**Water-going inspection drone**

**Who needs it and why**
- An inspection contractor's equipment team checks bridge piers, culverts and sluices that stand in water or mud.
- The pilot stays on the bank and steers by live picture. The craft doesn't need to fly.

**Use**
- Afloat, it moves in any direction without turning first, and turns on the spot.
- It crosses mud, wet slipways and dry level ground between stretches of water.
- It runs at least 15 minutes afloat, or 5 minutes on land.
- It heels no more than 10 degrees under full drive on water.
- The float displaces at least 1.5 times the craft's mass.

**Camera**
- It carries a two-lens, all-round USB camera: body 34 x 16 mm, two M2.5 holes 18 mm apart, payload up to 0.3 kg.
- The horizon stays free all round.
- Video leaves by mobile network.

**Size and mass**
- At most 700 x 700 mm and 400 mm high, to fit a car boot.
- At most 6.5 kg, so that one person can launch it.

**Handling and safety**
- A pier must not touch a moving blade.
- People will snatch it up by whatever sticks out: allow about twice its weight.
- A fingertip pressed at 50 N on the body's covers must not reach a blade.
- A button on the craft, the pilot's radio and a lost link each stop all drives.

**Environment**
- Electronics and camera: IP67. Whatever sits outside runs wet.
- The battery is charged without opening the housing.

**Volume and maker**
- 20 a year, from a small drone workshop.
- No moulds or dies, and no carbon-fibre sheet in stock. One fitter assembles with hand tools.

## Design

**What the river and the bank ask for**

The craft must drive the same way on water and mud, so propulsion works in air. My first mass figure is 5.2 kg, but the pieces add up to about 5.8 kg, so I size with 5.8 kg, or 57 N. The hard cases are a snatch of 110 N on any handhold, 50 N from a fingertip on a cover, and 14 N from one rotor if its speed governor fails.

**One tube as float and air seal**

Tracks would add a second drive that is no use afloat. Two pontoons would float, but they enclose no air. A closed ring does both jobs: it floats the craft, and fans blowing into the space inside it make an air cushion.

I take a bought 4.00-12 butyl inner tube. Its section sits 120 x 90 mm on a 199 mm radius: 9,060 mm² x 1,250 mm = 11.3 litres. It is bonded to four printed saddles, whose claws hook inside it.

The cushion works inside a 184 mm radius. At 460 Pa it lifts 0.106 m² x 460 = 49 N, nearly all that rests on the tube.

**Which way the rotors point**

Level rotors push only upward. A float that may heel 10 degrees would turn sin 10° = 17% of that into drive. Upright rotors use all their thrust, but 189 mm cages on 19 mm brackets would reach 98 + 19 + 189 = 306 mm. That is level with the camera's lenses at 303 mm. Leaning the rotors 45 degrees keeps 71% of the thrust as drive, and the cages end at 245 mm.

Four rotors, one in the middle of each side, would drive any way but have no arm to turn the craft. Two on each side, 112.5 mm off centre, give 4 N x 0.71 x 0.1125 m = 0.32 N m of turning moment each. So there are eight.

The lean has a price. The thrust line passes 0.287 m from the middle of the base, so two rotors at 4 N heel the craft with 8 x 0.287 = 2.3 N m. The float should right it with up to 5 N m. I therefore cap each rotor at 4 N afloat, and the flight controller takes thrust off past 10 degrees.

**Ten equal motors**

All ten drives use a 2308 outrunner of 1,500 rpm per volt, without gears. It gives 6.4 mN m per ampere, so 15 A yields 0.095 N m, and 30 A twice that for short bursts.

- A rotor afloat needs 0.053 N m at 12,700 rpm.
- A rotor on land needs 0.094 N m at 16,900 rpm for 7.1 N, which leaves almost no continuous margin, so it must be measured, and the land speed lowered if the motor overheats.
- A lift fan needs 0.05 N m at 28,000 rpm.

The bearings are stainless and the windings varnished, because the rotor motors run wet.

**Cages, hubs and braces**

Each 6 inch propeller turns at the mouth of a 160 mm bore, level with the cage's upper face, and is about 4 mm smaller in radius. The motor hangs under a hub of two 40 mm plates, and eight spokes on edge carry the hub. At 14 N a spoke sees 1.75 N x 68 mm over a 5.3 x 2 mm root, about 13 MPa, so 2 mm phenolic laminate is enough. Spokes are bolted, not glued, so one can be replaced.

Two cages share a root bracket at each corner, held by four M3 screws through the floor into two saddles. Link plates, gussets and straps join the eight cages into one bowl.

The corner braces are natural handles. Each is a pair of 8 x 2 mm strips 12 mm apart, arched 16 mm to pass over spokes and hubs. The in-plane part of a 110 N pull puts about 175 MPa on the middle hole. Phenolic breaks near 100 MPa, so braces and straps are 7075-T6 aluminium.

**A dry box that can be opened**

The box is 272 mm square and 70 mm high: a printed frame, four thin walls set in elastic sealant, and six lids on one sponge gasket. Flanged inserts stop the squeeze at 1.3 mm from 2 mm, whatever the fitter's hand does. That takes 88 lid screws, but the battery's own lid has only 16.

The fans' air passes through closed ducts, so spray never meets the electronics. The fan lids carry the grilles. Their slots are at most 9 mm wide, too narrow for a 12 mm test finger. Breaking their edges takes 14% off a ring's bending strength. I estimate 255 MPa under 50 N, so these lids are 7075-T6 too.

The speed controllers sit on aluminium spreaders whose ribs hang below the floor. The modem is taped to the rear wall, which is 5052 aluminium for its 4 W. A membrane vent lets the box breathe.

**Camera over the front edge**

The camera stands in a plastic barrel that leans forward at 45 degrees from a small shelf and rests on the front link plate. The next highest items, the cages, end near 245 mm, well below the lenses. Under a dome with an 8 mm skirt, the barrel's own rim would reach 313 mm just behind the upper lens, whose glass starts at 305 mm. So the dome has a 25 mm skirt, and the barrel ends at 302 mm. The satellite receiver shares the barrel.

**Making twenty a year**

Without moulds, shaped pieces are sintered in PA12: cages, brackets, saddles, frame, ducts and camera housing. Flat pieces are routed from phenolic laminate, since the shop stocks no carbon sheet. The aluminium sheet parts are laser-cut, their edges broken, then painted. On the fan lids the slots' edges are broken too, since fingers land on the grilles. Gaskets are laser-cut sponge.

**Supply and cables**

A six-cell 6 Ah pack feeds a 100 A fuse and a solid-state main switch; all drives together draw about 92 A. The switch closes only while the button is in and the flight controller allows it, so button, radio and lost link each cut all ten drives. Charging goes through a capped M12 socket in the front wall.

Each rotor's three phases reach a plug in a side wall. Leads from the front and rear rotors run along the braces under cable ties.

**Order of assembly and service**

Saddles go into the float, then deck and box go on. Each corner is built on the bench, because the screws that hold the cages enter the root bracket from below. It then slides in and is screwed down. Link plates, camera, cables and lids follow, with the battery and its own lid last. The price is that changing a cage means lifting its corner.

**Check against the brief**

- **Size:** met, 604 x 615 x 326 mm against 700 x 700 x 400 mm.
- **Mass:** about 5.8 kg against 6.5 kg, to be weighed with the cage grilles, the sole and the dome's bumper. A 0.3 kg camera adds 0.24 kg to the one drawn, so they must share 0.7 - 0.24 = 0.46 kg.
- **Any direction, turning on the spot:** met by the layout, with 2 x 0.32 = 0.64 N m from two opposed rotors.
- **Buoyancy:** met, 11.3 / 5.8 = 1.9 times the mass against 1.5, and still 1.7 at 6.5 kg.
- **Heel:** about 5 degrees estimated along one axis. Diagonally, four rotors give 1.4 times the moment, so about 7 degrees. To be tested.
- **Running time:** 4.8 Ah usable / 13 A = 22 minutes afloat, and 4.8 / 36 A = 8 minutes on land. Both currents are to be tested.
- **Mud and wet slipways:** to be tested. Each degree of slope takes 57 x sin 1° = 1 N of the 10 N drive; the buyer must say how steep the slipways are.
- **Dry ground:** missed where it grips. Two rotors at 7.1 N press the tube's leading edge down with 14.2 x 0.287 / 0.184 = 22 N. At a friction of 0.5 that eats the whole 10 N of drive. The tube needs a slippery sole with friction well below 10 / 22 = 0.45; its wear and air seal are to be tested.
- **Camera:** interface met, 34 x 16 mm with M2.5 holes 18 mm apart. The horizon is free all round: straight astern, the barrel ends 3 mm under the upper lens's glass. The picture through the dome's skirt is to be tested. The 0.3 kg load sags the sled about 0.6 mm.
- **Video by mobile network:** modem fitted, range to be tested.
- **Piers:** met for an upright wall, which meets the cage over 20 mm before the propeller. A ledge or stump below the rim can enter the open lower face until its grille is on. At the front the camera's acrylic dome touches first, since it stands 11 mm ahead of the cages with no guard of its own. It needs a bumper that reaches past it, below the lenses.
- **Snatching:** to be tested on brace, cage, barrel and dome. Hinged rod antennas would stick out and are not sized as handholds, so two flat ones are taped inside the phenolic side walls, where no lead ties them to a lid. They sit lower and near the motor leads; their range is to be tested. The sideways part of the pull adds to the brace's 175 MPa; the combined stress must be worked out against the alloy's yield before release.
- **Fingertip on the covers:** missed on the rotor cages. On the fan lids, slot width met, strength to be tested. A spinner 17.5 mm high would stand 0.5 mm proud of a hole in the grille's middle, where a finger could touch it. So the middle is closed, and a 13 mm spinner ends 2.5 mm under the lid. At 50 N each of the middle's four ribs takes 12.5 N and sinks 12.5 x 28.7³ / (12 x 71,000 x 0.6) = 0.6 mm. The rotor cages are open between spokes and from below, so hands stay off until the pilot's radio has stopped the drives, and only then reach in to release the button. Each cage needs two finger-proof grilles, one across its lower face and one carried by the spokes, clear above the blades; their cost in thrust and mass has to be measured.
- **Stops:** the circuit provides all three, to be tested on each craft.
- **Closed-box charging:** met, through the front wall's socket.
- **IP67:** to be tested by immersion. It relies on hand-laid sealant.
- **Volume and maker:** met on materials and hand tools, with no mould, die or carbon sheet. One fitter's hours have yet to be timed against 52 / 20 = 2.6 weeks a craft.

The model that follows has no cage grilles, sole or dome bumper yet. The grilles hold up its release, because people could get hurt; the sole and the bumper must follow before delivery.

design.py (build123d, millimetres) builds the pieces and their assembly, and ends with product, the parts list, where each made piece names the folder of its shop programs. Its other words: bodies: what moves as one, the first standing still; joins: how the copies of a body hold; joints: a tree, each at 0 in the pose drawn; holds_by: the pair that keeps a setting, or hand, or load; cables: drawn only; order: each copy with the way it comes from, and how far; show: about six seconds of the product at work; in_place: wound, tied or threaded where it sits; yearly: how many are made in a year; spec: the ratings, loads, sizes and flows of such a product; drives: what moves each axis; tools: tool points with their payload. Part 1 of 3:

FILE: design.py
"""Water-going inspection drone: eight canted rotors and two lift fans on an inflated float."""

import functools
import math

from build123d import *


# ---------------------------------------------------------------- sizes
LAMINATE = "phenolic laminate"
STRIP_METAL = "aluminium 7075-T6"
WALL_METAL = "aluminium 5052-H32"  # the rear wall carries the modem's heat out of the box
PLATE, SKIN, SLAB = 2, 1.5, 4  # structural plates; lids and walls; camera shelf and sled
EDGE_BREAK = 0.3  # round both faces of the metal strips, the rear wall and the fan lids, where a hand lands
CLOSE, COARSE = {2.5: 2.7, 3: 3.2}, {2: 2.6, 2.5: 3.1, 3: 3.6}  # ISO 273 holes; coarse wherever a printed piece sets the pattern
INSERT_L, INSERT_HOLE, LEAD_IN = 4, 5, 0.3
CAPTIVE_WASHER, CAPTIVE_T = {2.5: 6, 3: 7}, 0.5  # under the heads that bear on nylon: 15 MPa at 0.25 N m

# Float and deck
FLOAT_R, FLOAT_W, FLOAT_H = 199, 120, 90  # a 4.00-12 tube, 507 x 109 when free, as it sits under the craft: 11.3 litres
FLOAT_WALL = 1
FLOAT_BEADS = (82, 48)  # mould lines, degrees above the outer equator
SPLICE_AT, SPLICE_PITCH, SPLICE_RIBS, FLOAT_RIBS = 252.5, 1.2, 7, (298, 302)
SADDLE_H, SADDLE_OUT, SADDLE_GAP, SADDLE_BAR = 6, 217, 4, (256, 8)
SADDLE_IN = FLOAT_R - (FLOAT_W - FLOAT_H) / 2  # the seal starts inside the tube's ground line: the cushion lifts 49 N of the 52 N that lie on it
SEAT_T, SEAT_RIM, SEAT_RIBS = 1.6, 2, (52, 68, 112, 128)  # the tube is bonded to this seat all round
CLAW_W, CLAW_T, CLAW_RIB, CLAW_PAST, CLAW_SCREW = 28, 3, 10, 50, 162  # reaches 50 degrees under the tube's equator and hooks 16 mm
DECK_R, FLOOR_HALF, SEAM = 220, 171, 0.2
DECK_SCREW_R, DECK_SCREW_PITCH = 211.5, 11.25
DECK_Z = FLOAT_H + SADDLE_H
FLOOR_Z = DECK_Z + PLATE

# Box
BOX_HALF, BOX_H = 136, 70
LID_Z = FLOOR_Z + BOX_H
GASKET_T, GASKET_SET, LIMITER_D, LIMITER_HOLE = 2, 1.3, 5.5, 6  # sponge, free and squeezed 35% onto an insert's flange at each screw
FLANGED_L, FLANGED_HOLE = 3.5, 4.5  # such an insert's body, and its hole
BOND, APRON = 1, (4.5, 2)  # elastic sealant between wall and frame, 8 wide at the top, takes 0.6 mm of heat growth at each end
WALL_IN = BOX_HALF - SKIN
FRAME_Z = LID_Z - SKIN - GASKET_SET
FRAME_OUT, FRAME_IN, LEDGE_IN, RIB_H, RIB_HALF, LIP_H = WALL_IN - BOND, 126.5, 124, 6, 10, 2.5
POST_AT, POST_W, WALL_SCREW_Z = 34, 8, (122, 150)
SEAM_X, SEAM_Y, EDGE_LINE, SEAM_INSET = 40, 47, 130, 4
LID_HALF = EDGE_LINE + SEAM_INSET - SEAM  # a lid has one margin all round, so it fits either way round
TAB_AT, TAB_W = 65, 20
FLOOR_SCREW_LINE, FLOOR_SCREW_AT = 130, (-105, -35, 35, 105)
FAN_X = (SEAM_X + SEAM_INSET + EDGE_LINE) / 2
GRILLE_BANDS = ((6.3, 15), (17, 26), (28, 35))  # open between these radii
GRILLE_RIB, FAN_SCREW = 2.4, (35, 18)
BUTTON_AT, BUTTON_D, BUTTON_RIM = (-58, 92), 8, 10.5
SOCKET_Y, SOCKET_Z, SOCKET_W, SOCKET_H = (79, 89), 150.5, 5.2, 13.8  # MR30 motor plugs
SOCKET_IN, SOCKET_OUT, PLUG_OUT = 9, 7.5, 11.5  # from the wall's outer face
ANTENNA, ANTENNA_AT = (70, 20, 1.5), (81, 126)  # flat, inside the side walls, under the motor sockets
M12_HOLE = 12.2  # the vent
PORT_X, PORT_Z, VENT_Z = 14, 121, 135  # the camera's socket and the charging socket, under the shelf
PORT_THREAD, PORT_HOLE, PORT_FLANGE, PORT_TAIL, PORT_CUPS = 16, 16.2, (20, 4), 15, 4  # M12 A panel sockets, IEC 61076-2-101
PORT_MATE, PORT_CORE, PORT_DEEP = 12, 8.4, 9
ELBOW_D, ELBOW_TURN, ELBOW_ARM, RING_D, RING_L, RING_REACH = 19, 26, 29, 20, 14, 8.5  # the camera's angled M12 plug
WASHER_T, WASHER_SET = 1, 0.8  # sealing washers, free and squeezed

# Guards: u runs toward the corner, v up the slope, w along the rotor's axis from the top face
TILT, ROTOR_X, ROTOR_Y, ROTOR_Z = 45, 112.5, 222.5, 183.5
BORE, BORE_LIP, GUARD_H, GUARD_BEVEL = 160, 1.5, 18, 8
GUARD_V, GUARD_IN, GUARD_OUT, GUARD_FACET, FACET_ANGLE = 94.5, 92.5, 94.5, 92, 35
GUARD_WALL, GUARD_POCKET = 2.2, 10
NICK_AT, NICK = 30, (6, 1.2, 1)  # along the upper inner bevel
STRAP_FACE = 461  # x + y on the upright face that carries the corner strap
SPOKE_R, SPOKE_W, SPOKE_RISE, LUG_T, LUG_LEAD = 84.5, 7, 4.5, 3, 1.2
SPOKE_KNEE, SPOKE_TAB, SLOT_W = (69, 25), (12, 15.5), 2.2
SPOKE_ANGLES = [22.5 + 45 * k for k in range(8)]
LUG_SIDES = (-1, 1, -1, 1, 1, 1, -1, 1)
HUB_D, HUB_TOP, HUB_GAP, MOTOR_SPACER = 40, 42, 6, 6
FORK_R, FORK_T, FORK_GAP = 19, 1.5, 2.1  # the hub spacer's forks hold a spoke's foot within 1 mm
STUD_L, STUD_DEPTH = 4, 4.5  # the motor spacers' threads
HUB_LOW = HUB_TOP - 2 * PLATE - HUB_GAP
MOTOR_W = HUB_LOW - MOTOR_SPACER
BRACE_OFFSET, BRACE_GAP, BRACE_W, BRACE_FOOT = -2, 12, 8, 89
BRACE_RISE, BRACE_KNEE, BRACE_SPACERS, SPACER_D = 60.5, 129.5, (-87.5, 0, 87.5), 5
SPACER_CHAMFER, TIES_AT, LEAD_D = 0.2, (-14, 12, 28), 4
LINK_HALF, LINK_V, LINK_WAIST, LINK_LOBE = 30.5, -21, 33.5, (14, 41)
LINK_BOLTS, LINK_EYE = ((24, -12.5), (25, -32)), 8.3
LINK_FACING = (10, 1)  # spot faces under the guard, so that the bolts stand three threads out of their nuts
GUSSET_U, GUSSET_SCREWS, GUSSET_EDGE, GUSSET_V = 89.5, (4, -10), 4.5, (12, -13)
STRAP_W, STRAP_V, STRAP_SCREWS = (-7, -GUARD_H), (30, 24.5), (82, 40)
ROOT_FROM, ROOT_H, ROOT_WALL, ROOT_LIP, ROOT_PLAY = 48, 19, 2.2, 5, 0.3
ROOT_HOLD_Y, ROOT_HOLD_X = 145, (60, 110)
ROOT_SCREW_U, ROOT_SCREW_W, ROOT_GRIP = (-34, 14), -12.5, 6

# Motor 2308, propeller and fan
MOTOR_D, MOTOR_H, MOTOR_PCD, MOTOR_BASE, MOTOR_STUD = 29, 22, 16, 4.5, 14  # four M3 on 16, M5 shaft
STATOR_D, STATOR_H, STATOR_Z, STATOR_TUBE = 23, 8, 8, 11.5
BEARING_BORE, BEARING_D, BEARING_B, BEARING_Z = 4, 9, 4, (1.5, 13)  # 684
PROP_D, PROP_PITCH, PROP_HUB_D, PROP_HUB_H = 152.4, 102, 14, 6.5
BLADE = ((4.5, 8, 2.4), (15, 11, 2), (26, 14, 1.6), (37, 15, 1.4), (48, 14, 1.3), (59, 12, 1.1), (69, 8.5, 0.9), (PROP_D / 2 - 0.2, 4, 0.6))  # radius, chord, thickness
BLADE_ANGLES = (13, 80, 58, 32, 40, 22, 28, 15)
DUCT_D, DUCT_WALL, DUCT_FLANGE_R, DUCT_FLANGE_HALF, DUCT_SCREW_R = 66, 1.6, 47, 38.7, 41
DUCT_SPIGOT, DUCT_SOCKET, PRINT_PLAY, FAN_MOTOR_Z, POD_T, VANE_H = 68, (2, 5), 0.3, 124, 4, 14
MOTOR_FOOT, POD_PILOT = (23.5, 6.5), (23.8, 1.5)  # the arms of a motor's base, and the rim that centres them in the duct
BUSH_L, BUSH_WALL, BUSH_SET, CAMERA_LEAD_D = 5, 1.9, 1.5, 4.5  # silicone bushes round the leads, free and squeezed
IMPELLER_D, IMPELLER_HUB, IMPELLER_T, IMPELLER_BLADES, SPINNER_H = 64, 32, 5, 11, 13  # the spinner ends 2.5 under the lid
MOTOR_RATED, MOTOR_PEAK = 0.095, 0.19  # N m at 15 A and 30 A
ROTOR_RPM, AFLOAT_RPM, FAN_RPM = 16900, 12700, 28000  # governed: 7.1 N at 0.094 N m on land, 4 N at 0.053 N m afloat; a fan asks 0.05 N m

# Camera: lengths run up the slope
CAMERA_W, COLLAR_D, COLLAR_V, COLLAR_SCREW_R = 37, 68, (-14, -2), 31
BARREL_FLUTES = ((-20, 30), (0, 22), (20, 30))  # degrees from the top, and where each starts
BARREL_D, DOME_D, DOME_V, DOME_SKIRT, DOME_WALL = 56, 52, 128, 25, 2  # the skirt keeps the barrel's rim 3 under the upper lens's glass
SPIGOT_D, SPIGOT_L, BASE_BORE, BASE_FLANGE, SEAL_RECESS = 45.4, 10, 41, 6, 56
BASE_BACK, BREATHER_Z, BREATHER, BREATHER_HOLE = -BOX_HALF - 1, 178, (7, 0.4), 2
SHELF_HALF, SHELF_FRONT = 40.5, -176
SHELF_SCREWS, SHELF_EYE, BASE_SCREW, CAMERA_CABLE_Y = ((32, -141), (36.5, -171)), (37, -141), (14, -150), -182
CHEEK_IN, CHEEK_H, CHEEK_LEG, BRACKET_WEB = 28, (7, 11), 8, (3, 24)
CAMERA_BODY, CAMERA_V, LENS_V = (34, 16), 72, 132
SLED_W, SLED_V, SLED_SCREW_X, SLED_SCREW_V = 30, (-2, 102), 9, (5, 86)

# Inside the box
BATTERY, BATTERY_Y, BATTERY_Z, STRAPS_AT, WEBBING = (52, 136, 54), 53, FLOOR_Z + 6, (-34, 34), (20, 1.2)
BATTERY_SCREWS = [(x, y) for x in (-18, 18) for y in (-58, 58)]
BATTERY_PLUG, BATTERY_NOSE, BATTERY_PLUG_Z = (26, 12, 22), (26, 14, 14), 127  # angled QS8, drawn upward under the battery lid
BATTERY_PLUG_Y, PULL_LOOP = BATTERY_Y - (BATTERY[1] + BATTERY_NOSE[1]) / 2, (44, 6)
SPREADER, SPREADER_Y, SPREADER_WINDOW, SPREADER_RIB = (62, 76, 3), 84, (44, 60), (56, 6)
SPREADER_SCREWS = [(x, y) for x in (-27, 27) for y in (-30, 30)]
SPREADER_RAIL, SPREADER_THREAD = (7.5, 4), (4.7, 5.6)  # the rails keep the M2.5 holes blind
ESC_THREAD = (5, 6.5)  # M3 and its core hole
STACK, ESC, ESC_Y, FAN_ESC, FAN_ESC_Y = 30.5, (46, 44), 6, (32, 15, 6), -28  # 30.5 mm controller pattern
TRAY, TRAY_Y, TRAY_BOSS_H = (246, 66, 2), -91, 8
TRAY_SCREWS = [(x, y) for x in (-115, 100) for y in (-119, -63)]
BOARD_Z, PCB = FLOOR_Z + TRAY_BOSS_H, 1.6
COMPUTER_AT, COMPUTER_HOLES, STANDOFF_H, POWER_BOARD, POWER_BOARD_R = (89, -94), (58, 49), 12, (65, 56), 3  # Raspberry Pi pattern, its sockets turned inboard
COMPUTER_L, USB_Y, USB_Z, NETWORK_Y, INLET_X = 85, (-19, -1), (4, 12.5), 18, -21.3
USB_A, USB_C = ((12, 4.5, 12), (16, 8, 28)), ((8.25, 2.4, 6.65), (12, 6.4, 22))  # a plug's shell and grip
CONTROLLER_AT, CONTROLLER, DAMPER_H = (-33, -97), 38, 7
SWITCH_AT, SWITCH, SWITCH_EARS = (-88, -80), (50, 32, 14), 29
FUSE_AT, FUSE, FUSE_EARS = (-88, -110), (44, 18, 16), 26
BLADE_FUSE, FAN_FUSE_AT, CHARGE_FUSE_AT = (22, 10, 12), (50, 58), (7, -42)
MAIN_D = 6.3  # 8 AWG silicone wire
SLACK_X, SLACK_Y, SLACK_Z = -25, (-51, -37), (118, 130)  # the charge lead's loop, which lets the battery's plug be drawn and laid aside
RADIO_X, RADIO_Z, PROBE_AT = 92, 132, (60, -48)
PLUGS = {"supply": (-27, 10), "switch": (-27, -1.5), "controller": (-27, -13), "button": (-17, 23), "probe": (-7, 23), "modem": (27, 10), "computer": (27, -10)}  # on the power board

UP = (Align.CENTER, Align.CENTER, Align.MIN)
DOWN = (Align.CENTER, Align.CENTER, Align.MAX)
FLIP = Rot(180, 0, 0)


# ---------------------------------------------------------------- places
def polar(radius, angle, z=0):
    return Vector(radius * math.cos(math.radians(angle)), radius * math.sin(math.radians(angle)), z)


def spot(point, way):
    """A place at point whose z axis points along way."""
    return Location(Plane(origin=point, z_dir=way))


def handed(place, hand):
    """A place of the right guard, or its mirror image in the left one."""
    plane = Plane(place)
    origin, x, z = (Vector(hand * v.X, v.Y, v.Z) for v in (plane.origin, plane.x_dir, plane.z_dir))
    return Location(Plane(origin, x, z))


def across(point):
    """The mirror image of a point in the diagonal of the right rear corner."""
    return Vector(point.Y, point.X, point.Z)


def corner_plane(point, x_dir, z_dir):
    return Plane((point + across(point)) / 2, x_dir, z_dir)


def flat(plane, point):
    """A point as it lies on a plane's sketch."""
    local = plane.to_local_coords(point)
    return local.X, local.Y


def both(points):
    """The points and their mirror images in the y axis, in one run."""
    return [*points, *[(-x, y) for x, y in reversed(points)]]


def square(x, y=None):
    return [(a * x / 2, b * (y or x) / 2) for a in (-1, 1) for b in (-1, 1)]


def panel_screws(x0, x1, y0, y1, along_x, along_y):
    xs = [x0 + (x1 - x0) * k / along_x for k in range(along_x + 1)]
    ys = [y0 + (y1 - y0) * k / along_y for k in range(1, along_y)]
    return [(x, y) for x in xs for y in (y0, y1)] + [(x, y) for x in (x0, x1) for y in ys]


QUARTERS = [Rot(0, 0, 90 * k) for k in range(4)]
SLOPE = Pos(0, ROTOR_Y, ROTOR_Z) * Rot(TILT, 0, 0)
GUARD = Plane(SLOPE * Pos(ROTOR_X, 0, 0))  # the right guard of the rear side
HANDS = (1, -1) * 4
ROTORS = [quarter * SLOPE * Pos(hand * ROTOR_X, 0, 0) for quarter in QUARTERS for hand in (1, -1)]
FANS = [Pos(side * FAN_X, 0, 0) for side in (1, -1)]

# A corner's plates lie square to its diagonal, so they meet each guard at the angle of a cube's diagonal
SKEW = math.degrees(math.atan(math.sin(math.radians(TILT))))
BRACE_ALONG, BRACE_ACROSS = polar(1, 180 - SKEW), polar(1, 90 - SKEW)
BRACE_LUG = spot(BRACE_ALONG * BRACE_FOOT + BRACE_ACROSS * BRACE_OFFSET, BRACE_ACROSS)
BRACE = corner_plane(GUARD.from_local_coords(BRACE_ACROSS * BRACE_OFFSET), (-1, 1, 0), (1, 1, 1))
BRACE_EYE = flat(BRACE, GUARD.from_local_coords(BRACE_LUG.position))
GUSSET_SEAT = Pos(GUSSET_U, 0, 0) * Rot(0, -SKEW, 0)
GUSSET = corner_plane(GUARD.from_local_coords(GUSSET_SEAT.position), (1, -1, 0), (-1, -1, 1))
STRAP = Plane((STRAP_FACE / 2, STRAP_FACE / 2, 0), (-1, 1, 0), (1, 1, 0))
STRAP_OUT = GUARD.to_local_coords(GUARD.origin + STRAP.z_dir)


def on_strap_face(v, w):
    """The point of the guard's upright face at v and w."""
    point = GUARD.from_local_coords((0, v, w))
    return Vector(STRAP_FACE - point.X - point.Y, v, w)


GUSSET_SEATS = [GUSSET_SEAT * Pos(0, v, 0) for v in GUSSET_SCREWS]
STRAP_SEATS = [spot(on_strap_face(v, sum(STRAP_W) / 2), STRAP_OUT) for v in STRAP_SCREWS]
ROOT_SEATS = [spot((u, -GUARD_V, ROOT_SCREW_W), (0, -1, 0)) for u in ROOT_SCREW_U]
SPOKE_PLANES = [Rot(0, 0, angle) * Rot(90, 0, 0) for angle in SPOKE_ANGLES]
SPOKE_EYES = [Rot(0, 0, angle) * Pos(SPOKE_R, 0, SPOKE_RISE) * Rot(-90 * side, 0, 0) for angle, side in zip(SPOKE_ANGLES, LUG_SIDES)]
LINK_SEATS = [Pos(x - ROTOR_X, v, 0) for x, v in LINK_BOLTS]
ROOT_HOLDS = [(x, ROOT_HOLD_Y) for x in ROOT_HOLD_X] + [(ROOT_HOLD_Y, x) for x in ROOT_HOLD_X]
DECK_SCREWS = [tuple(polar(DECK_SCREW_R, 90 + k * DECK_SCREW_PITCH))[:2] for k in (-1, 0, 1)]
FLOOR_SCREWS = [quarter * Pos(x, FLOOR_SCREW_LINE, FLOOR_Z) * FLIP for quarter in QUARTERS for x in FLOOR_SCREW_AT]

INNER_X, OUTER_X, INNER_Y, OUTER_Y = SEAM_X - SEAM_INSET, SEAM_X + SEAM_INSET, SEAM_Y - SEAM_INSET, SEAM_Y + SEAM_INSET
FRONT_LID_SCREWS = panel_screws(-EDGE_LINE, EDGE_LINE, -EDGE_LINE, -OUTER_Y, 8, 4)
BATTERY_LID_SCREWS = panel_screws(-INNER_X, INNER_X, -INNER_Y, EDGE_LINE, 2, 6)
FAN_LID_SCREWS = panel_screws(OUTER_X - FAN_X, EDGE_LINE - FAN_X, -INNER_Y, INNER_Y, 2, 2)
REAR_LID_SCREWS = panel_screws(OUTER_X, EDGE_LINE, OUTER_Y, EDGE_LINE, 2, 2)
LID_SCREWS = FRONT_LID_SCREWS + BATTERY_LID_SCREWS + both([(FAN_X + x, y) for x, y in FAN_LID_SCREWS] + REAR_LID_SCREWS)
FAN_SCREWS = square(2 * FAN_SCREW[0], 2 * FAN_SCREW[1]) + square(2 * FAN_SCREW[1], 2 * FAN_SCREW[0])
DUCT_FEET = [Pos(polar(DUCT_SCREW_R, 45 + 90 * k, FLOOR_Z)) * FLIP for k in range(4)]
LID_SEATS = [Pos(x, y, LID_Z - SKIN) for x, y in LID_SCREWS] + [fan * Pos(x, y, LID_Z - SKIN) for fan in FANS for x, y in FAN_SCREWS]
FAN_LEAD_Z = FAN_MOTOR_Z + MOTOR_BASE / 2
BAYS = [  # x0, x1, y0, y1 of the openings under the lids, fans apart
    (-LEDGE_IN, LEDGE_IN, -LEDGE_IN, -SEAM_Y - RIB_HALF),
    (RIB_HALF - SEAM_X, SEAM_X - RIB_HALF, RIB_HALF - SEAM_Y, LEDGE_IN),
    (SEAM_X + RIB_HALF, LEDGE_IN, SEAM_Y + RIB_HALF, LEDGE_IN),
    (-LEDGE_IN, -SEAM_X - RIB_HALF, SEAM_Y + RIB_HALF, LEDGE_IN),
]

WALLS = [quarter * Pos(0, WALL_IN, 0) * Rot(90, 0, 0) * Rot(0, 180, 0) for quarter in QUARTERS]  # rear, left, front, right
WALL_SCREWS = both([(POST_AT, z) for z in WALL_SCREW_Z])
WALL_SEATS = [WALLS[k] * Pos(x, z) for k in (0, 1, 3) for x, z in WALL_SCREWS]
CAMERA = Rot(0, 0, 180) * SLOPE * Pos(0, 0, CAMERA_W) * Rot(-90, 0, 0)
SHELF_SEATS = [Pos(x, y, LID_Z - SLAB) for x, y in both(SHELF_SCREWS)]
BRACKET_SEATS = [spot((x, -BOX_HALF, z), (0, 1, 0)) for x, z in WALL_SCREWS]
BREATHER_SEAT = spot((0, BASE_BACK, BREATHER_Z), (0, 1, 0))
DUCT_BUSH = spot((0, DUCT_FLANGE_HALF, FAN_LEAD_Z), (0, 1, 0))
CAMERA_BUSH = Pos(0, CAMERA_CABLE_Y, LID_Z) * FLIP
BASE_SEATS = [Pos(x, y, LID_Z) * FLIP for x, y in both([BASE_SCREW])]
BASE_LINK_SEATS = [Rot(0, 0, 180) * SLOPE * Pos(x, LINK_V, PLATE) * FLIP for x in (-LINK_EYE, LINK_EYE)]
COLLAR_SEATS = [CAMERA * Pos(polar(COLLAR_SCREW_R, 45 + 90 * k, COLLAR_V[0])) for k in range(4)]
SLED_SEATS = [[CAMERA * spot((x, CAMERA_BODY[1] / 2, v), (0, 1, 0)) for x in (-SLED_SCREW_X, SLED_SCREW_X)] for v in SLED_SCREW_V]
SPREADERS = [fan * Pos(0, SPREADER_Y, FLOOR_Z) for fan in FANS]
ESC_SEATS = [(x, y + ESC_Y) for x, y in square(STACK)]
BATTERY_FEET = [Pos(x, y + BATTERY_Y, FLOOR_Z) * FLIP for x, y in BATTERY_SCREWS]
TRAY_FEET = [Pos(x, y, FLOOR_Z) * FLIP for x, y in TRAY_SCREWS]
COMPUTER = Pos(*COMPUTER_AT, BOARD_Z) * Rot(0, 0, 180)
USB_PORTS = [Location(Plane((COMPUTER_L - POWER_BOARD[0] / 2, y, PCB + z), (0, 1, 0), (1, 0, 0))) for y in USB_Y for z in USB_Z]
USB_INLET = Location(Plane((INLET_X, -POWER_BOARD[1] / 2, PCB + 1.6), (1, 0, 0), (0, -1, 0)))
COMPUTER_SEATS = [Pos(*COMPUTER_AT) * Pos(x, y, BOARD_Z) for x, y in square(*COMPUTER_HOLES)]
CONTROLLER_SEATS = [Pos(*CONTROLLER_AT) * Pos(x, y, BOARD_Z) for x, y in square(STACK)]
EAR_SEATS = [Pos(*at) * Pos(side * ears, 0, BOARD_Z) for at, ears in ((SWITCH_AT, SWITCH_EARS), (FUSE_AT, FUSE_EARS)) for side in (-1, 1)]


# ---------------------------------------------------------------- features that many pieces share
def insert_holes(places, thread=2.5, depth=INSERT_HOLE):
    """Blind holes with a lead-in, for brass heat-set inserts."""
    radius = (thread + 1) / 2
    with Locations(*places):
        Cylinder(radius, depth, align=DOWN, mode=Mode.SUBTRACT)
        Cone(radius, radius + LEAD_IN, LEAD_IN, align=DOWN, mode=Mode.SUBTRACT)


def screw_holes(points, thread=2.5, fit=COARSE):
    with Locations(*points):
        Circle(fit[thread] / 2, mode=Mode.SUBTRACT)


def flanged_holes(places):
    """Holes for flanged inserts, whose flanges pass through a gasket and stop its squeeze."""
    insert_holes([place * Pos(0, 0, -GASKET_SET) for place in places], depth=FLANGED_HOLE)


def bush_seat(place, lead):
    """A pocket with a shoulder for a lead's silicone bush."""
    radius = lead / 2 + BUSH_SET
    with Locations(place):
        Cylinder(radius, BUSH_L, align=DOWN, mode=Mode.SUBTRACT)
        Cone(radius, radius + 0.5, 1, align=DOWN, mode=Mode.SUBTRACT)
        Cylinder(lead / 2 + PRINT_PLAY, BUSH_L + 2, align=DOWN, mode=Mode.SUBTRACT)


def rims(plate):
    """The outline's edges on both faces of a flat piece."""
    return [edge for face in plate.faces().filter_by(Plane.XY) for edge in face.outer_wire().edges()]


def span(x0, x1, y0, y1, radius, mode=Mode.ADD):
    with Locations(((x0 + x1) / 2, (y0 + y1) / 2)):
        RectangleRounded(x1 - x0, y1 - y0, radius, mode=mode)


def outline(*points, mode=Mode.ADD):
    """A polygon through the points, whichever way they run."""
    turn = sum(a[0] * b[1] - a[1] * b[0] for a, b in zip(points, (*points[1:], points[0])))
    Polygon(*(points if turn > 0 else points[::-1]), align=None, mode=mode)


def near(sketch, points):
    return [sketch.vertices().sort_by_distance((x, y, 0))[0] for x, y in points]


def tangent(point, centre, radius, side):
    """Where a line from the point touches a circle."""
    ray = Vector(*point) - Vector(*centre)
    angle = math.degrees(math.atan2(ray.Y, ray.X) + side * math.acos(radius / ray.length))
    return tuple(Vector(*centre) + polar(radius, angle))[:2]


# ---------------------------------------------------------------- guards and their frame
def guard_outline(inset, strap_facet):
    """Six facets and two flanks, seen along the rotor's axis."""
    c, s = math.cos(math.radians(FACET_ANGLE)), math.sin(math.radians(FACET_ANGLE))
    v = GUARD_V - inset
    points = []
    for su, sv, flank, facet in ((1, 1, GUARD_OUT, strap_facet), (-1, 1, GUARD_IN, GUARD_FACET), (-1, -1, GUARD_IN, GUARD_FACET), (1, -1, GUARD_OUT, GUARD_FACET)):
        u, far = flank - inset, facet - inset
        points += [(su * u, sv * (far - u * c) / s), (su * (far - v * s) / c, sv * v)][:: su * sv]
    return points


@functools.cache
def make_guard_right():
    strap_top, strap_foot = (on_strap_face(GUARD_V, w).dot(polar(1, FACET_ANGLE)) for w in (0, -GUARD_H))
    with BuildPart() as guard:
        with BuildSketch():
            outline(*guard_outline(0, strap_top + 1))
        extrude(amount=-GUARD_H)
        split(bisect_by=Plane(on_strap_face(0, 0), z_dir=STRAP_OUT), keep=Keep.BOTTOM)
        bevels = [(90, GUARD_V), (270, GUARD_V), (180 - FACET_ANGLE, GUARD_FACET), (180 + FACET_ANGLE, GUARD_FACET), (-FACET_ANGLE, GUARD_FACET), (FACET_ANGLE, GUARD_FACET + GUARD_BEVEL)]
        for angle, far in bevels:
            split(bisect_by=Plane(polar(far - GUARD_BEVEL, angle), z_dir=polar(1, angle, 1)), keep=Keep.BOTTOM)
        Cylinder(BORE / 2, GUARD_H, align=DOWN, mode=Mode.SUBTRACT)
        Cone(BORE / 2, BORE / 2 + BORE_LIP, BORE_LIP, align=DOWN, mode=Mode.SUBTRACT)
        with BuildSketch(Plane.XY.offset(-GUARD_H)):  # pockets from below
            outline(*guard_outline(GUARD_WALL, strap_foot))
            Circle(BORE / 2 + GUARD_WALL, mode=Mode.SUBTRACT)
            with Locations(*[tuple((seat * Pos(0, 0, -3)).position)[:2] for seat in STRAP_SEATS + ROOT_SEATS]):
                Circle(7.5, mode=Mode.SUBTRACT)
            with Locations(*[(x - ROTOR_X, v) for x, v in LINK_BOLTS], *[(GUSSET_U, v) for v in GUSSET_SCREWS]):
                Circle(8.5, mode=Mode.SUBTRACT)
        extrude(amount=GUARD_POCKET, mode=Mode.SUBTRACT)
        with Locations(LINK_SEATS[1]):
            Cylinder(4.5, GUARD_H, align=DOWN)
        with Locations(*LINK_SEATS):
            Cylinder(COARSE[3] / 2, GUARD_H, align=DOWN, mode=Mode.SUBTRACT)
            with Locations((0, 0, -GUARD_H)):
                Cylinder(LINK_FACING[0] / 2, LINK_FACING[1], align=UP, mode=Mode.SUBTRACT)
        with BuildSketch(Plane(GUSSET_SEAT)):  # the gusset's slanted seat
            span(-4, 4.5, GUSSET_SCREWS[1] - 4.5, GUSSET_SCREWS[0] + 4.5, 1)
        extrude(amount=-6.5)
        with BuildSketch(Plane(GUSSET_SEAT)):
            span(-GUSSET_EDGE - 0.3, 12, GUSSET_V[1] - 6, GUSSET_V[0] + 1, 1)
        extrude(amount=8, mode=Mode.SUBTRACT)
        for angle, side in zip(SPOKE_ANGLES, LUG_SIDES):  # a lug beside each spoke
            with BuildSketch(Plane(Rot(0, 0, angle) * Pos(0, side * (PLATE + LUG_T) / 2, 0) * Rot(90, 0, 0))):
                with Locations((SPOKE_R, SPOKE_RISE)):
                    Circle(SPOKE_W / 2)
                    Rectangle(SPOKE_W, SPOKE_RISE + GUARD_BEVEL - 1, align=(Align.CENTER, Align.MAX))
                screw_holes([(SPOKE_R, SPOKE_RISE)], 3)
            extrude(amount=LUG_T / 2, both=True)
            with BuildSketch(Plane(polar(SPOKE_R, angle), polar(side, angle + 90), polar(side, angle))):  # its lead-in for the spoke
                crown = SPOKE_RISE + SPOKE_W / 2
                outline((PLATE / 2, crown - LUG_LEAD), (PLATE / 2 + LUG_LEAD, crown), (PLATE / 2, crown))
            extrude(amount=SPOKE_W / 2, both=True, mode=Mode.SUBTRACT)
        nick = polar(GUARD_FACET - GUARD_BEVEL / 2, 180 - FACET_ANGLE, -GUARD_BEVEL / 2) + polar(NICK_AT, 90 - FACET_ANGLE)
        with BuildSketch(Plane(nick, polar(1, 180 - FACET_ANGLE, -1), polar(1, 180 - FACET_ANGLE, 1))):
            SlotOverall(*NICK[:2])
        extrude(amount=-NICK[2], mode=Mode.SUBTRACT)
        with BuildSketch(Plane(BRACE_ACROSS * BRACE_OFFSET, BRACE_ALONG, BRACE_ACROSS)):  # the lug between the brace's strips
            with Locations((BRACE_FOOT, 0)):
                Circle(BRACE_W / 2)
            outline((BRACE_FOOT - 2, 3.2), (BRACE_FOOT - 6.5, -0.5), (BRACE_FOOT + 2, -7.5), (BRACE_FOOT + 3.5, -1.5))
        extrude(amount=BRACE_GAP / 2, both=True)
        with Locations(BRACE_LUG):
            Cylinder(COARSE[3] / 2, BRACE_GAP, mode=Mode.SUBTRACT)
        with Locations(BRACE_LUG * Pos(0, 0, BRACE_GAP / 2), BRACE_LUG * FLIP * Pos(0, 0, BRACE_GAP / 2)):
            Cylinder(BRACE_W / 2 + 0.4, PLATE + 0.4, align=UP, mode=Mode.SUBTRACT)
        insert_holes(GUSSET_SEATS + STRAP_SEATS)
        insert_holes(ROOT_SEATS, 3, 6.8)
    return guard.part


def make_guard_left():
    with BuildPart() as guard:
        add(mirror(make_guard_right(), Plane.YZ, mode=Mode.PRIVATE))
    return guard.part


def make_root_bracket():
    """Carries both guards of a corner on V seats."""
    inner, top = BOX_HALF + ROOT_PLAY, FLOOR_Z + ROOT_H
    crest, root, lip = (GUARD.from_local_coords((0, v, w)) for v, w in ((-GUARD_V, -GUARD_BEVEL), (-GUARD_V, -GUARD_H), (ROOT_LIP - GUARD_V, -GUARD_H)))
    diagonal = Plane((0, 0, 0), z_dir=(1, -1, 0))
    screws = [Location(GUARD) * seat for seat in ROOT_SEATS]
    with BuildPart() as bracket:
        with BuildSketch(Plane.YZ.offset(ROOT_FROM)):
            outline((inner, FLOOR_Z), (lip.Y, FLOOR_Z), (lip.Y, lip.Z), (root.Y, root.Z), (crest.Y, crest.Z), (crest.Y, top), (inner, top))
        extrude(amount=lip.Y - ROOT_FROM)
        with BuildSketch(Plane.XY.offset(FLOOR_Z)):  # hollow from below
            span(ROOT_FROM + ROOT_WALL, lip.Y, inner + ROOT_WALL, crest.Y - ROOT_WALL, 2)
            with Locations(*[(x, ROOT_HOLD_Y) for x in ROOT_HOLD_X]):
                Circle(4, mode=Mode.SUBTRACT)
            with Locations(*[(screw.position.X, crest.Y) for screw in screws]):
                Rectangle(11, 22, mode=Mode.SUBTRACT)
        extrude(amount=ROOT_H - ROOT_WALL, mode=Mode.SUBTRACT)
        with Locations(*[(x, ROOT_HOLD_Y, FLOOR_Z) for x in ROOT_HOLD_X]):
            Cylinder(COARSE[3] / 2, ROOT_H, align=UP, mode=Mode.SUBTRACT)
        with Locations(*screws):
            Cylinder(COARSE[3] / 2, ROOT_GRIP, align=UP, mode=Mode.SUBTRACT)
        with Locations(*[screw * Pos(0, 0, ROOT_GRIP) for screw in screws]):
            Cylinder(CAPTIVE_WASHER[3] / 2 + PRINT_PLAY, 14, align=UP, mode=Mode.SUBTRACT)
        split(bisect_by=Plane((polar(DECK_R, 45)), z_dir=(1, 1, 0)), keep=Keep.BOTTOM)
        split(bisect_by=diagonal, keep=Keep.BOTTOM)
        mirror(about=diagonal)
    return bracket.part


def make_spoke():
    """A rib on edge: x is the radius, y the height over the guard."""
    low, top, foot, radius = HUB_LOW + PLATE, HUB_TOP - PLATE, (SPOKE_R, SPOKE_RISE), SPOKE_W / 2
    knee_in = (SPOKE_KNEE[0] - 4.3, SPOKE_KNEE[1] - 7)
    roots = [(SPOKE_TAB[1], top), (SPOKE_TAB[1], low)]
    shoulder = (HUB_D / 2 + 2, low)
    with BuildPart() as spoke:
        with BuildSketch() as rib:
            outline((SPOKE_TAB[0], HUB_TOP), (SPOKE_TAB[1], HUB_TOP), roots[0], (HUB_D / 2, top), SPOKE_KNEE, tangent(SPOKE_KNEE, foot, radius, -1),
                    tangent(knee_in, foot, radius, 1), knee_in, shoulder, roots[1], (SPOKE_TAB[1], HUB_LOW), (SPOKE_TAB[0], HUB_LOW))
            fillet(near(rib, [SPOKE_KNEE, knee_in, shoulder]), 4)
            with Locations(foot):
                Circle(radius)
            screw_holes([foot], 3, CLOSE)
            with Locations(*[(x + 0.75, y + side * 0.75) for (x, y), side in zip(roots, (1, -1))]):  # reliefs, so that the shoulders seat
                Circle(1.1, mode=Mode.SUBTRACT)
        extrude(amount=PLATE)
    return spoke.part


def make_hub_plate():
    """One over and one under the spokes' heads."""
    with BuildPart() as plate:
        with BuildSketch():
            Circle(HUB_D / 2)
            with PolarLocations(sum(SPOKE_TAB) / 2, len(SPOKE_ANGLES)):  # the round ends stop a tab's corners within 0.25
                SlotCenterToCenter(SPOKE_TAB[1] - SPOKE_TAB[0] - 0.4, SLOT_W, mode=Mode.SUBTRACT)
            with PolarLocations(MOTOR_PCD / 2, 4):
                Circle(CLOSE[3] / 2, mode=Mode.SUBTRACT)
        extrude(amount=PLATE)
    return plate.part


def make_hub_spacer():
    """Between the hub plates; its forks hold the eight spokes true."""
    root = SPOKE_TAB[0] - 0.1
    with BuildPart() as spacer:
        with BuildSketch():
            Circle(root)
            with PolarLocations(0, len(SPOKE_ANGLES)):
                Rectangle(FORK_R, FORK_GAP + 2 * FORK_T, align=(Align.MIN, Align.CENTER))
            with PolarLocations(root, len(SPOKE_ANGLES)):
                Rectangle(FORK_R, FORK_GAP, align=(Align.MIN, Align.CENTER), mode=Mode.SUBTRACT)
            with PolarLocations(FORK_R, len(SPOKE_ANGLES)):  # lead-in
                Rectangle(FORK_GAP, FORK_GAP, rotation=45, mode=Mode.SUBTRACT)
            with PolarLocations(MOTOR_PCD / 2, 4):
                Circle(COARSE[3] / 2, mode=Mode.SUBTRACT)
            Circle(MOTOR_PCD / 4, mode=Mode.SUBTRACT)
        extrude(amount=HUB_GAP)
    return spacer.part


def make_brace_strip():
    radius = BRACE_W / 2
    fall = math.atan2(BRACE_RISE - BRACE_EYE[1], BRACE_EYE[0] - BRACE_KNEE)
    mitre = radius * math.tan(fall / 2)
    knee_out, knee_in = (BRACE_KNEE + mitre, BRACE_RISE + radius), (BRACE_KNEE - mitre, BRACE_RISE - radius)
    half = [knee_out, tangent(knee_out, BRACE_EYE, radius, -1), tangent(knee_in, BRACE_EYE, radius, 1), knee_in]
    with BuildPart() as strip:
        with BuildSketch() as arch:
            outline(*both(half))
            fillet(near(arch, both([knee_out, knee_in])), 4)
            with Locations(*both([BRACE_EYE])):
                Circle(radius)
            screw_holes(both([BRACE_EYE]) + [(s, BRACE_RISE) for s in BRACE_SPACERS], 3, CLOSE)
        extrude(amount=PLATE)
        chamfer(rims(strip), EDGE_BREAK)
    return strip.part


def make_brace_spacer():
    with BuildPart() as spacer:
        Cylinder(SPACER_D / 2, BRACE_GAP, align=UP)
        chamfer(spacer.edges().filter_by(GeomType.CIRCLE), SPACER_CHAMFER)
        Cylinder(1.5, BRACE_GAP, align=UP, mode=Mode.SUBTRACT)  # M3 right through
    return spacer.part


def make_link_plate():
    """Joins the two guards of one side."""
    lobe_x = LINK_HALF - LINK_LOBE[0] / 2
    with BuildPart() as link:
        with BuildSketch() as plate:
            with Locations((0, LINK_V)):
                Rectangle(2 * lobe_x, LINK_WAIST)
            with Locations((-lobe_x, LINK_V), (lobe_x, LINK_V)):
                RectangleRounded(*LINK_LOBE, 5)
            fillet(near(plate, [(x, LINK_V + y) for x, y in square(2 * LINK_HALF - 2 * LINK_LOBE[0], LINK_WAIST)]), 3)
            screw_holes(both(LINK_BOLTS), 3)
            screw_holes(both([(LINK_EYE, LINK_V)]))
        extrude(amount=PLATE)
    return link.part


def make_gusset():
    def on_seat(a, v):
        return flat(GUSSET, (Location(GUARD) * GUSSET_SEAT * Pos(a, v, 0)).position)

    with BuildPart() as gusset:
        with BuildSketch() as plate:
            outline(*both([on_seat(-GUSSET_EDGE, v) for v in GUSSET_V]))
            fillet(plate.vertices(), 3)
            screw_holes(both([on_seat(0, v) for v in GUSSET_SCREWS]))
        extrude(amount=PLATE)
    return gusset.part


def make_corner_strap():
    def on_face(v, w):
        return flat(STRAP, GUARD.from_local_coords(on_strap_face(v, w)))

    half = [on_face(STRAP_V[0], STRAP_W[0]), on_face(GUARD_V, STRAP_W[0]), on_face(GUARD_V, STRAP_W[1]), on_face(STRAP_V[1], STRAP_W[1])]
    with BuildPart() as strap:
        with BuildSketch() as plate:
            outline(*both(half))
            fillet(plate.vertices(), 2)
            screw_holes(both([on_face(v, sum(STRAP_W) / 2) for v in STRAP_SCREWS]))
        extrude(amount=SKIN)
        chamfer(rims(strap), EDGE_BREAK)
    return strap.part


# ---------------------------------------------------------------- deck
def make_saddle():
    """A quarter of the seat that the float is bonded to, with a ribbed claw inside the tube."""
    tube, gap = FLOAT_H / 2, SADDLE_GAP / math.sqrt(2)
    holds = [Pos(x, y, DECK_Z) for x, y in both(ROOT_HOLDS[:2])]

    def by_tube(height, angle):
        return tuple(Vector(SADDLE_IN, tube) + polar(tube + height, angle))[:2]

    sweep_angle = math.degrees(CLAW_W / SADDLE_IN)
    with BuildPart() as claw:  # it follows the tube, and is rounded wherever the rubber meets it
        with BuildSketch(Plane.XZ):
            SlotArc(Edge.make_three_point_arc(*[by_tube(CLAW_T / 2, angle) for angle in (90, 180, 180 + CLAW_PAST)]), CLAW_T)
        revolve(axis=Axis.Z, revolution_arc=sweep_angle)
        fillet(claw.faces().filter_by(GeomType.PLANE).edges(), 1)
    with BuildPart() as saddle:
        with BuildSketch(Plane.XY.offset(FLOAT_H)):
            Circle(SADDLE_OUT)
            Circle(SADDLE_IN, mode=Mode.SUBTRACT)
        extrude(amount=SEAT_T)
        with BuildSketch(Plane.XY.offset(FLOAT_H)):  # rim, ribs, bosses and the bar under the root brackets
            Circle(SADDLE_OUT)
            Circle(SADDLE_OUT - SEAT_RIM, mode=Mode.SUBTRACT)
            with Locations(*[Rot(0, 0, angle) * Pos((SADDLE_IN + SADDLE_OUT) / 2, 0) for angle in SEAT_RIBS]):
                Rectangle(SADDLE_OUT - SADDLE_IN - SEAT_RIM, SEAT_T)
            with Locations(*DECK_SCREWS):
                Circle(4.5)
            with Locations((0, ROOT_HOLD_Y)):
                Rectangle(*SADDLE_BAR)
        extrude(amount=SADDLE_H)
        for side in (-1, 1):
            split(bisect_by=Plane((0, gap, 0), z_dir=(side, 1, 0)))
        add(claw.part, rotation=(0, 0, 90 - sweep_angle / 2))
        with BuildSketch(Plane.YZ):  # the claw's rib
            outline((ROOT_HOLD_Y - SADDLE_BAR[1] / 2, DECK_Z), (DECK_SCREW_R, DECK_Z), (DECK_SCREW_R, FLOAT_H + 1), (SADDLE_IN, FLOAT_H + 1), (SADDLE_IN, tube),
                    by_tube(CLAW_T - 1, 180 + CLAW_PAST), by_tube(CLAW_T + 0.8 * CLAW_RIB, 180 + CLAW_PAST / 2), by_tube(CLAW_T + CLAW_RIB, 180))
            with Locations((SADDLE_IN, tube)):
                Circle(tube + 1.5, mode=Mode.SUBTRACT)
        extrude(amount=CLAW_T / 2, both=True)
        with Locations((0, CLAW_SCREW, DECK_Z)):
            Cylinder(4.5, SADDLE_H + 2, align=DOWN)
        insert_holes([Pos(x, y, DECK_Z) for x, y in DECK_SCREWS + [(0, CLAW_SCREW)]])
        insert_holes(holds, 3)
    return saddle.part


def make_floor():
    with BuildPart() as floor:
        with BuildSketch():
            Circle(DECK_R)
            Rectangle(2 * FLOOR_HALF, 2 * FLOOR_HALF, mode=Mode.INTERSECT)
            with Locations(*FANS):  # fan outlets and windows for the heat spreaders
                Circle(DUCT_SPIGOT / 2 + PRINT_PLAY, mode=Mode.SUBTRACT)
                with Locations((0, SPREADER_Y)):
                    RectangleRounded(*SPREADER_WINDOW, 4, mode=Mode.SUBTRACT)
            screws = FLOOR_SCREWS + BATTERY_FEET + TRAY_FEET + [quarter * Pos(0, CLAW_SCREW) for quarter in QUARTERS]
            screws += [fan * foot for fan in FANS for foot in DUCT_FEET]
            screw_holes([(screw.position.X, screw.position.Y) for screw in screws])
            screw_holes([fan * Pos(x, y + SPREADER_Y) for fan in FANS for x, y in SPREADER_SCREWS], fit=CLOSE)
            screw_holes([quarter * Pos(x, y) for quarter in QUARTERS for x, y in ROOT_HOLDS], 3)
        extrude(amount=PLATE)
    return floor.part


def make_deck_segment():
    with BuildPart() as segment:
        with BuildSketch() as plate:
            Circle(DECK_R)
            with Locations((0, FLOOR_HALF + SEAM)):
                Rectangle(2 * DECK_R, DECK_R, align=(Align.CENTER, Align.MIN), mode=Mode.INTERSECT)
            fillet(plate.vertices(), 1)
            screw_holes(DECK_SCREWS)
        extrude(amount=PLATE)
    return segment.part


# ---------------------------------------------------------------- box
def make_box_frame():
    """Rims, posts, the ribs under the lids' seams and the fans' mouths."""
    under, bore, socket = FRAME_Z - RIB_H, DUCT_D / 2, DUCT_D / 2 + DUCT_WALL + PRINT_PLAY
    sill, lintel = FLOOR_Z + RIB_H, under - APRON[0]
    with BuildPart() as frame:
        with BuildSketch(Plane.XY.offset(FLOOR_Z)):
            Rectangle(2 * FRAME_OUT, 2 * FRAME_OUT)
            RectangleRounded(2 * FRAME_IN, 2 * FRAME_IN, 3, mode=Mode.SUBTRACT)
        extrude(amount=under - FLOOR_Z)
        edges = (-FRAME_IN + 3, -POST_AT - POST_W / 2), (-POST_AT + POST_W / 2, POST_AT - POST_W / 2), (POST_AT + POST_W / 2, FRAME_IN - 3)
        for plane in (Plane.XZ, Plane.YZ):  # windows, which the walls close; a thin apron widens the bond along the top
            for top, reach in ((lintel, BOX_HALF), (under, FRAME_OUT - APRON[1])):
                with BuildSketch(plane):
                    for x0, x1 in edges:
                        span(x0, x1, sill, top, 3)
                extrude(amount=reach, both=True, mode=Mode.SUBTRACT)
        with Locations(*[(0, side * sum(SOCKET_Y) / 2, under) for side in (-1, 1)]):  # room for the motor sockets
            Box(2 * BOX_HALF, SOCKET_Y[1] - SOCKET_Y[0] + SOCKET_W + 4, RIB_H, align=DOWN, mode=Mode.SUBTRACT)
        with Locations(*[quarter * Pos(side * POST_AT, FRAME_OUT + BOND / 2, sill) for quarter in QUARTERS for side in (-1, 1)]):  # the posts stand proud, and set the bond line
            Box(POST_W, BOND, lintel - sill, align=UP)
        with BuildSketch(Plane.XY.offset(under)):
            Rectangle(2 * FRAME_OUT, 2 * FRAME_OUT)
            for bay in BAYS:
                span(*bay, 3, Mode.SUBTRACT)
        extrude(amount=RIB_H)
        with Locations(*[fan * Pos(0, 0, under) for fan in FANS]):  # the frame is closed under each fan lid, but for the mouth; the duct is bonded into a socket below it
            Cylinder(socket + DUCT_SOCKET[0], DUCT_SOCKET[1], align=DOWN)
            Cylinder(socket, DUCT_SOCKET[1], align=DOWN, mode=Mode.SUBTRACT)
            Cylinder(bore, RIB_H, align=UP, mode=Mode.SUBTRACT)
            with Locations((0, 0, -DUCT_SOCKET[1])):
                Cone(socket + 0.8, socket, 0.8, align=UP, mode=Mode.SUBTRACT)
        mouths = frame.edges().filter_by(GeomType.CIRCLE).filter_by(lambda edge: abs(edge.radius - bore) < 0.01).group_by(Axis.Z)[-1]
        fillet(mouths, GRILLE_BANDS[-1][1] - bore)
        with BuildSketch(Plane.XY.offset(FRAME_Z)):  # the lip over the walls, notched for their tabs
            Rectangle(2 * BOX_HALF, 2 * BOX_HALF)
            with Locations(*[quarter * Pos(side * TAB_AT, BOX_HALF) for quarter in QUARTERS for side in (-1, 1)]):
                Rectangle(TAB_W + 2.4, 2 * (SKIN + SEAM), mode=Mode.SUBTRACT)
            Rectangle(2 * FRAME_OUT, 2 * FRAME_OUT, mode=Mode.SUBTRACT)
        extrude(amount=-LIP_H)
        with Locations(*BRACKET_SEATS):  # the camera's bracket is bolted through the front posts
            Cylinder(COARSE[2.5] / 2, BOX_HALF - FRAME_IN, align=UP, mode=Mode.SUBTRACT)
        flanged_holes(LID_SEATS)
        insert_holes(FLOOR_SCREWS + WALL_SEATS)
    return frame.part


def wall_outline(half):
    top = FRAME_Z - LIP_H - SEAM
    with BuildSketch() as wall:
        with Locations((0, FLOOR_Z)):
            Rectangle(2 * half, top - FLOOR_Z, align=(Align.CENTER, Align.MIN))
        with Locations((-TAB_AT, top), (TAB_AT, top)):
            Rectangle(TAB_W, FRAME_Z - top, align=(Align.CENTER, Align.MIN))
        fillet(near(wall, both([(TAB_AT - TAB_W / 2, top), (TAB_AT + TAB_W / 2, top)])), 1.1)
        screw_holes(WALL_SCREWS)
    return wall.sketch


def make_front_wall():
    blank = wall_outline(BOX_HALF)
    with BuildPart() as wall:
        with BuildSketch():
            add(blank)
            with Locations(*both([(PORT_X, PORT_Z)])):
                Circle(PORT_HOLE / 2, mode=Mode.SUBTRACT)
        extrude(amount=SKIN)
    return wall.part


def make_rear_wall():
    blank = wall_outline(BOX_HALF)
    with BuildPart() as wall:
        with BuildSketch():
            add(blank)
            with Locations((0, VENT_Z)):
                Circle(M12_HOLE / 2, mode=Mode.SUBTRACT)
        extrude(amount=SKIN)
        chamfer(rims(wall), EDGE_BREAK)
    return wall.part


def make_side_wall():
    blank = wall_outline(WALL_IN)
    with BuildPart() as wall:
        with BuildSketch():
            add(blank)
            with Locations(*both([(y, SOCKET_Z) for y in SOCKET_Y])):
                SlotOverall(SOCKET_H + 0.2, SOCKET_W + 0.2, rotation=90, mode=Mode.SUBTRACT)
        extrude(amount=SKIN)
    return wall.part

def make_lid_gasket():
    """One lattice under all six lids."""
    with BuildPart() as gasket:
        with BuildSketch():
            Rectangle(2 * LID_HALF, 2 * LID_HALF)
            for bay in BAYS:
                span(*bay, 3, Mode.SUBTRACT)
            with Locations(*FANS):
                Circle(GRILLE_BANDS[-1][1], mode=Mode.SUBTRACT)
            with Locations(*[(seat.position.X, seat.position.Y) for seat in LID_SEATS]):
                Circle(LIMITER_HOLE / 2, mode=Mode.SUBTRACT)
            with Locations(*[(math.copysign(EDGE_LINE + LIMITER_HOLE / 2, x), y) for x, y in LID_SCREWS if abs(x) > LEDGE_IN]):  # the holes along the rim are open to it
                Rectangle(LIMITER_HOLE, LIMITER_HOLE, mode=Mode.SUBTRACT)
            with Locations(*[(x, math.copysign(EDGE_LINE + LIMITER_HOLE / 2, y)) for x, y in LID_SCREWS if abs(y) > LEDGE_IN], *square(2 * EDGE_LINE + LIMITER_HOLE)):
                Rectangle(LIMITER_HOLE, LIMITER_HOLE, mode=Mode.SUBTRACT)
        extrude(amount=GASKET_T)
    return gasket.part


def make_duct_gasket():
    """Between a duct and the floor; it rings the screw holes as well as the outlet."""
    with BuildPart() as gasket:
        with BuildSketch():
            Circle(DUCT_FLANGE_R)
            Rectangle(2 * DUCT_FLANGE_HALF, 2 * DUCT_FLANGE_HALF, mode=Mode.INTERSECT)
            Circle(DUCT_SPIGOT / 2 + PRINT_PLAY, mode=Mode.SUBTRACT)
            with PolarLocations(DUCT_SCREW_R, len(DUCT_FEET), 45):
                Circle(LIMITER_HOLE / 2, mode=Mode.SUBTRACT)
        extrude(amount=GASKET_T)
    return gasket.part


def make_front_lid():
    with BuildPart() as lid:
        with BuildSketch():
            span(-LID_HALF, LID_HALF, -LID_HALF, -SEAM_Y - SEAM, 0.5)
            screw_holes(FRONT_LID_SCREWS)
        extrude(amount=SKIN)
    return lid.part


def make_battery_lid():
    with BuildPart() as lid:
        with BuildSketch():
            span(SEAM - SEAM_X, SEAM_X - SEAM, SEAM - SEAM_Y, LID_HALF, 0.5)
            screw_holes(BATTERY_LID_SCREWS)
        extrude(amount=SKIN)
    return lid.part


def make_fan_lid():
    """The grille is cut out of the lid itself; a 50 N finger on one ring asks 255 MPa and sinks it 0.5 mm."""
    with BuildSketch() as grille:
        for inner, outer in reversed(GRILLE_BANDS):
            Circle(outer)
            Circle(inner, mode=Mode.SUBTRACT)
        for angle in (45, 135):
            Rectangle(2 * SEAM_Y, GRILLE_RIB, rotation=angle, mode=Mode.SUBTRACT)
        with PolarLocations(GRILLE_BANDS[0][1] + 1, 4):
            Rectangle(SEAM_Y, GRILLE_RIB, align=(Align.MIN, Align.CENTER), mode=Mode.SUBTRACT)
        fillet(grille.vertices(), 1.1)
    with BuildPart() as lid:
        with BuildSketch():
            span(SEAM_X + SEAM - FAN_X, LID_HALF - FAN_X, SEAM - SEAM_Y, SEAM_Y - SEAM, 0.5)
            add(grille.sketch, mode=Mode.SUBTRACT)
            screw_holes(FAN_LID_SCREWS + FAN_SCREWS)
        extrude(amount=SKIN)
        chamfer([edge for face in lid.faces().filter_by(Plane.XY) for wire in face.wires() if wire.length > 4 * COARSE[2.5] for edge in wire.edges()], EDGE_BREAK)  # outline and slots, not the screw holes
    return lid.part


def make_rear_lid():
    with BuildPart() as lid:
        with BuildSketch():
            span(SEAM_X + SEAM, LID_HALF, SEAM_Y + SEAM, LID_HALF, 0.5)
            screw_holes(REAR_LID_SCREWS)
        extrude(amount=SKIN)
    return lid.part


def make_button_lid():
    with BuildPart() as lid:
        with BuildSketch():
            span(-LID_HALF, -SEAM_X - SEAM, SEAM_Y + SEAM, LID_HALF, 0.5)
            screw_holes([(-x, y) for x, y in REAR_LID_SCREWS])
            with Locations(BUTTON_AT):
                Circle(BUTTON_D / 2 + 0.1, mode=Mode.SUBTRACT)
        extrude(amount=SKIN)
    return lid.part


def make_duct():
    """Leads the fan's air from the frame's mouth through the floor; four vanes carry the motor."""
    bore, outside, top = DUCT_D / 2, DUCT_D / 2 + DUCT_WALL, FRAME_Z - RIB_H
    spigot, foot = DUCT_SPIGOT / 2, FLOOR_Z + GASKET_SET
    with BuildPart() as duct:
        with BuildSketch(Plane.XZ):
            outline((bore, DECK_Z), (spigot - LEAD_IN, DECK_Z), (spigot, DECK_Z + 0.5), (spigot, foot), (DUCT_FLANGE_R, foot), (DUCT_FLANGE_R, foot + RIB_H),
                    (outside, foot + RIB_H), (outside, top - 0.5), (outside - LEAD_IN, top), (bore, top))
        revolve(axis=Axis.Z)
        Box(2 * DUCT_FLANGE_HALF, 2 * DUCT_FLANGE_HALF, 2 * LID_Z, mode=Mode.INTERSECT)
        with Locations((0, 0, FAN_MOTOR_Z)):
            Cylinder(MOTOR_D / 2, POD_T, align=DOWN)
            with PolarLocations((bore + MOTOR_D / 2) / 2 - 0.5, 4):
                Box(bore - MOTOR_D / 2 + 2, 2, VANE_H, align=DOWN)
            Cylinder(3.5, POD_T, align=DOWN, mode=Mode.SUBTRACT)
            with PolarLocations(MOTOR_PCD / 2, 4, 45):
                Cylinder(COARSE[3] / 2, POD_T, align=DOWN, mode=Mode.SUBTRACT)
        with BuildSketch(Plane.XY.offset(FAN_MOTOR_Z)):  # the pilot, open for the leads
            Circle(POD_PILOT[0] / 2 + DUCT_WALL)
            Circle(POD_PILOT[0] / 2, mode=Mode.SUBTRACT)
            Rectangle(2 * LEAD_D, MOTOR_D, align=(Align.CENTER, Align.MIN), mode=Mode.SUBTRACT)
        extrude(amount=POD_PILOT[1])
        with Locations((0, 0, FAN_MOTOR_Z + POD_PILOT[1])):
            Cone(POD_PILOT[0] / 2 - LEAD_IN, POD_PILOT[0] / 2 + LEAD_IN, 2 * LEAD_IN, align=DOWN, mode=Mode.SUBTRACT)
        with Locations(DUCT_BUSH):  # the motor's leads pass this boss
            Cylinder(LEAD_D / 2 + BUSH_SET + 2, DUCT_FLANGE_HALF - bore - 0.2, align=DOWN)
        bush_seat(DUCT_BUSH, LEAD_D)
        flanged_holes(DUCT_FEET)
    return duct.part


def make_heat_spreader():
    """Closes a window in the floor; its ribs hang in the cushion air."""
    with BuildPart() as spreader:
        with BuildSketch():
            RectangleRounded(SPREADER[0], SPREADER[1], 4)
        extrude(amount=SPREADER[2] + SPREADER_RAIL[1])
        with Locations((0, 0, SPREADER[2])):  # the channel that the controllers lie in
            Box(SPREADER[0] - 2 * SPREADER_RAIL[0], SPREADER[1], SPREADER_RAIL[1], align=UP, mode=Mode.SUBTRACT)
        with BuildSketch():
            with Locations((-STACK / 2, 0), (STACK / 2, 0)):
                RectangleRounded(7, SPREADER_RIB[0], 2)
            RectangleRounded(4.5, SPREADER_RIB[0], 2)
        extrude(amount=-SPREADER_RIB[1])
        with Locations(*SPREADER_SCREWS):
            Cylinder(1.25, SPREADER_THREAD[0], align=UP, mode=Mode.SUBTRACT)  # M2.5
            Cylinder(1.025, SPREADER_THREAD[1], align=UP, mode=Mode.SUBTRACT)
        with Locations(*[(x, y, SPREADER[2]) for x, y in ESC_SEATS]):
            Cylinder(1.5, ESC_THREAD[0], align=DOWN, mode=Mode.SUBTRACT)  # M3
            Cylinder(1.25, ESC_THREAD[1], align=DOWN, mode=Mode.SUBTRACT)
    return spreader.part


def make_battery_tray():
    """Two rails that the straps pass under, with a fence round the pack."""
    width, length, high = BATTERY[0] + 0.6, BATTERY[1] + 0.6, BATTERY_Z - FLOOR_Z
    with BuildPart() as tray:
        with BuildSketch(Plane.XY.offset(FLOOR_Z)):
            with Locations((0, BATTERY_Y)):
                RectangleRounded(width + 4, length + 4, 2)
        extrude(amount=high + 8)
        with Locations((0, BATTERY_Y, BATTERY_Z)):
            Box(width, length, 8, align=UP, mode=Mode.SUBTRACT)
        with BuildSketch(Plane.XY.offset(FLOOR_Z)):
            with Locations((0, BATTERY_Y)):
                RectangleRounded(26, length - 10, 4)
        extrude(amount=high, mode=Mode.SUBTRACT)
        with Locations(*[(0, BATTERY_Y + y, FLOOR_Z) for y in STRAPS_AT]):
            Box(width + 4, WEBBING[0] + 1.5, 2, align=UP, mode=Mode.SUBTRACT)
            with Locations(*[(side * (BATTERY[0] / 2 + 2), 0, 0) for side in (-1, 1)]):
                Box(4, WEBBING[0] + 1.5, high + 8, align=UP, mode=Mode.SUBTRACT)
        insert_holes(BATTERY_FEET)
    return tray.part


def make_board_tray():
    """Carries the boards, the main switch and the fuse."""
    with BuildPart() as tray:
        with BuildSketch(Plane.XY.offset(FLOOR_Z)):
            with Locations((0, TRAY_Y)):
                RectangleRounded(TRAY[0], TRAY[1], 4)
            with Locations(COMPUTER_AT):
                RectangleRounded(COMPUTER_HOLES[0], COMPUTER_HOLES[1] - 14, 5, mode=Mode.SUBTRACT)
            with Locations(CONTROLLER_AT):
                Circle(13, mode=Mode.SUBTRACT)
        extrude(amount=TRAY[2])
        with Locations(*COMPUTER_SEATS, *CONTROLLER_SEATS, *EAR_SEATS):
            Cylinder(4, TRAY_BOSS_H, align=DOWN)
        with Locations(*TRAY_FEET):
            Cylinder(4, TRAY_BOSS_H - 1, align=DOWN)
        insert_holes(COMPUTER_SEATS + EAR_SEATS + TRAY_FEET, depth=5.5)
        insert_holes(CONTROLLER_SEATS, 3, 5.5)
    return tray.part
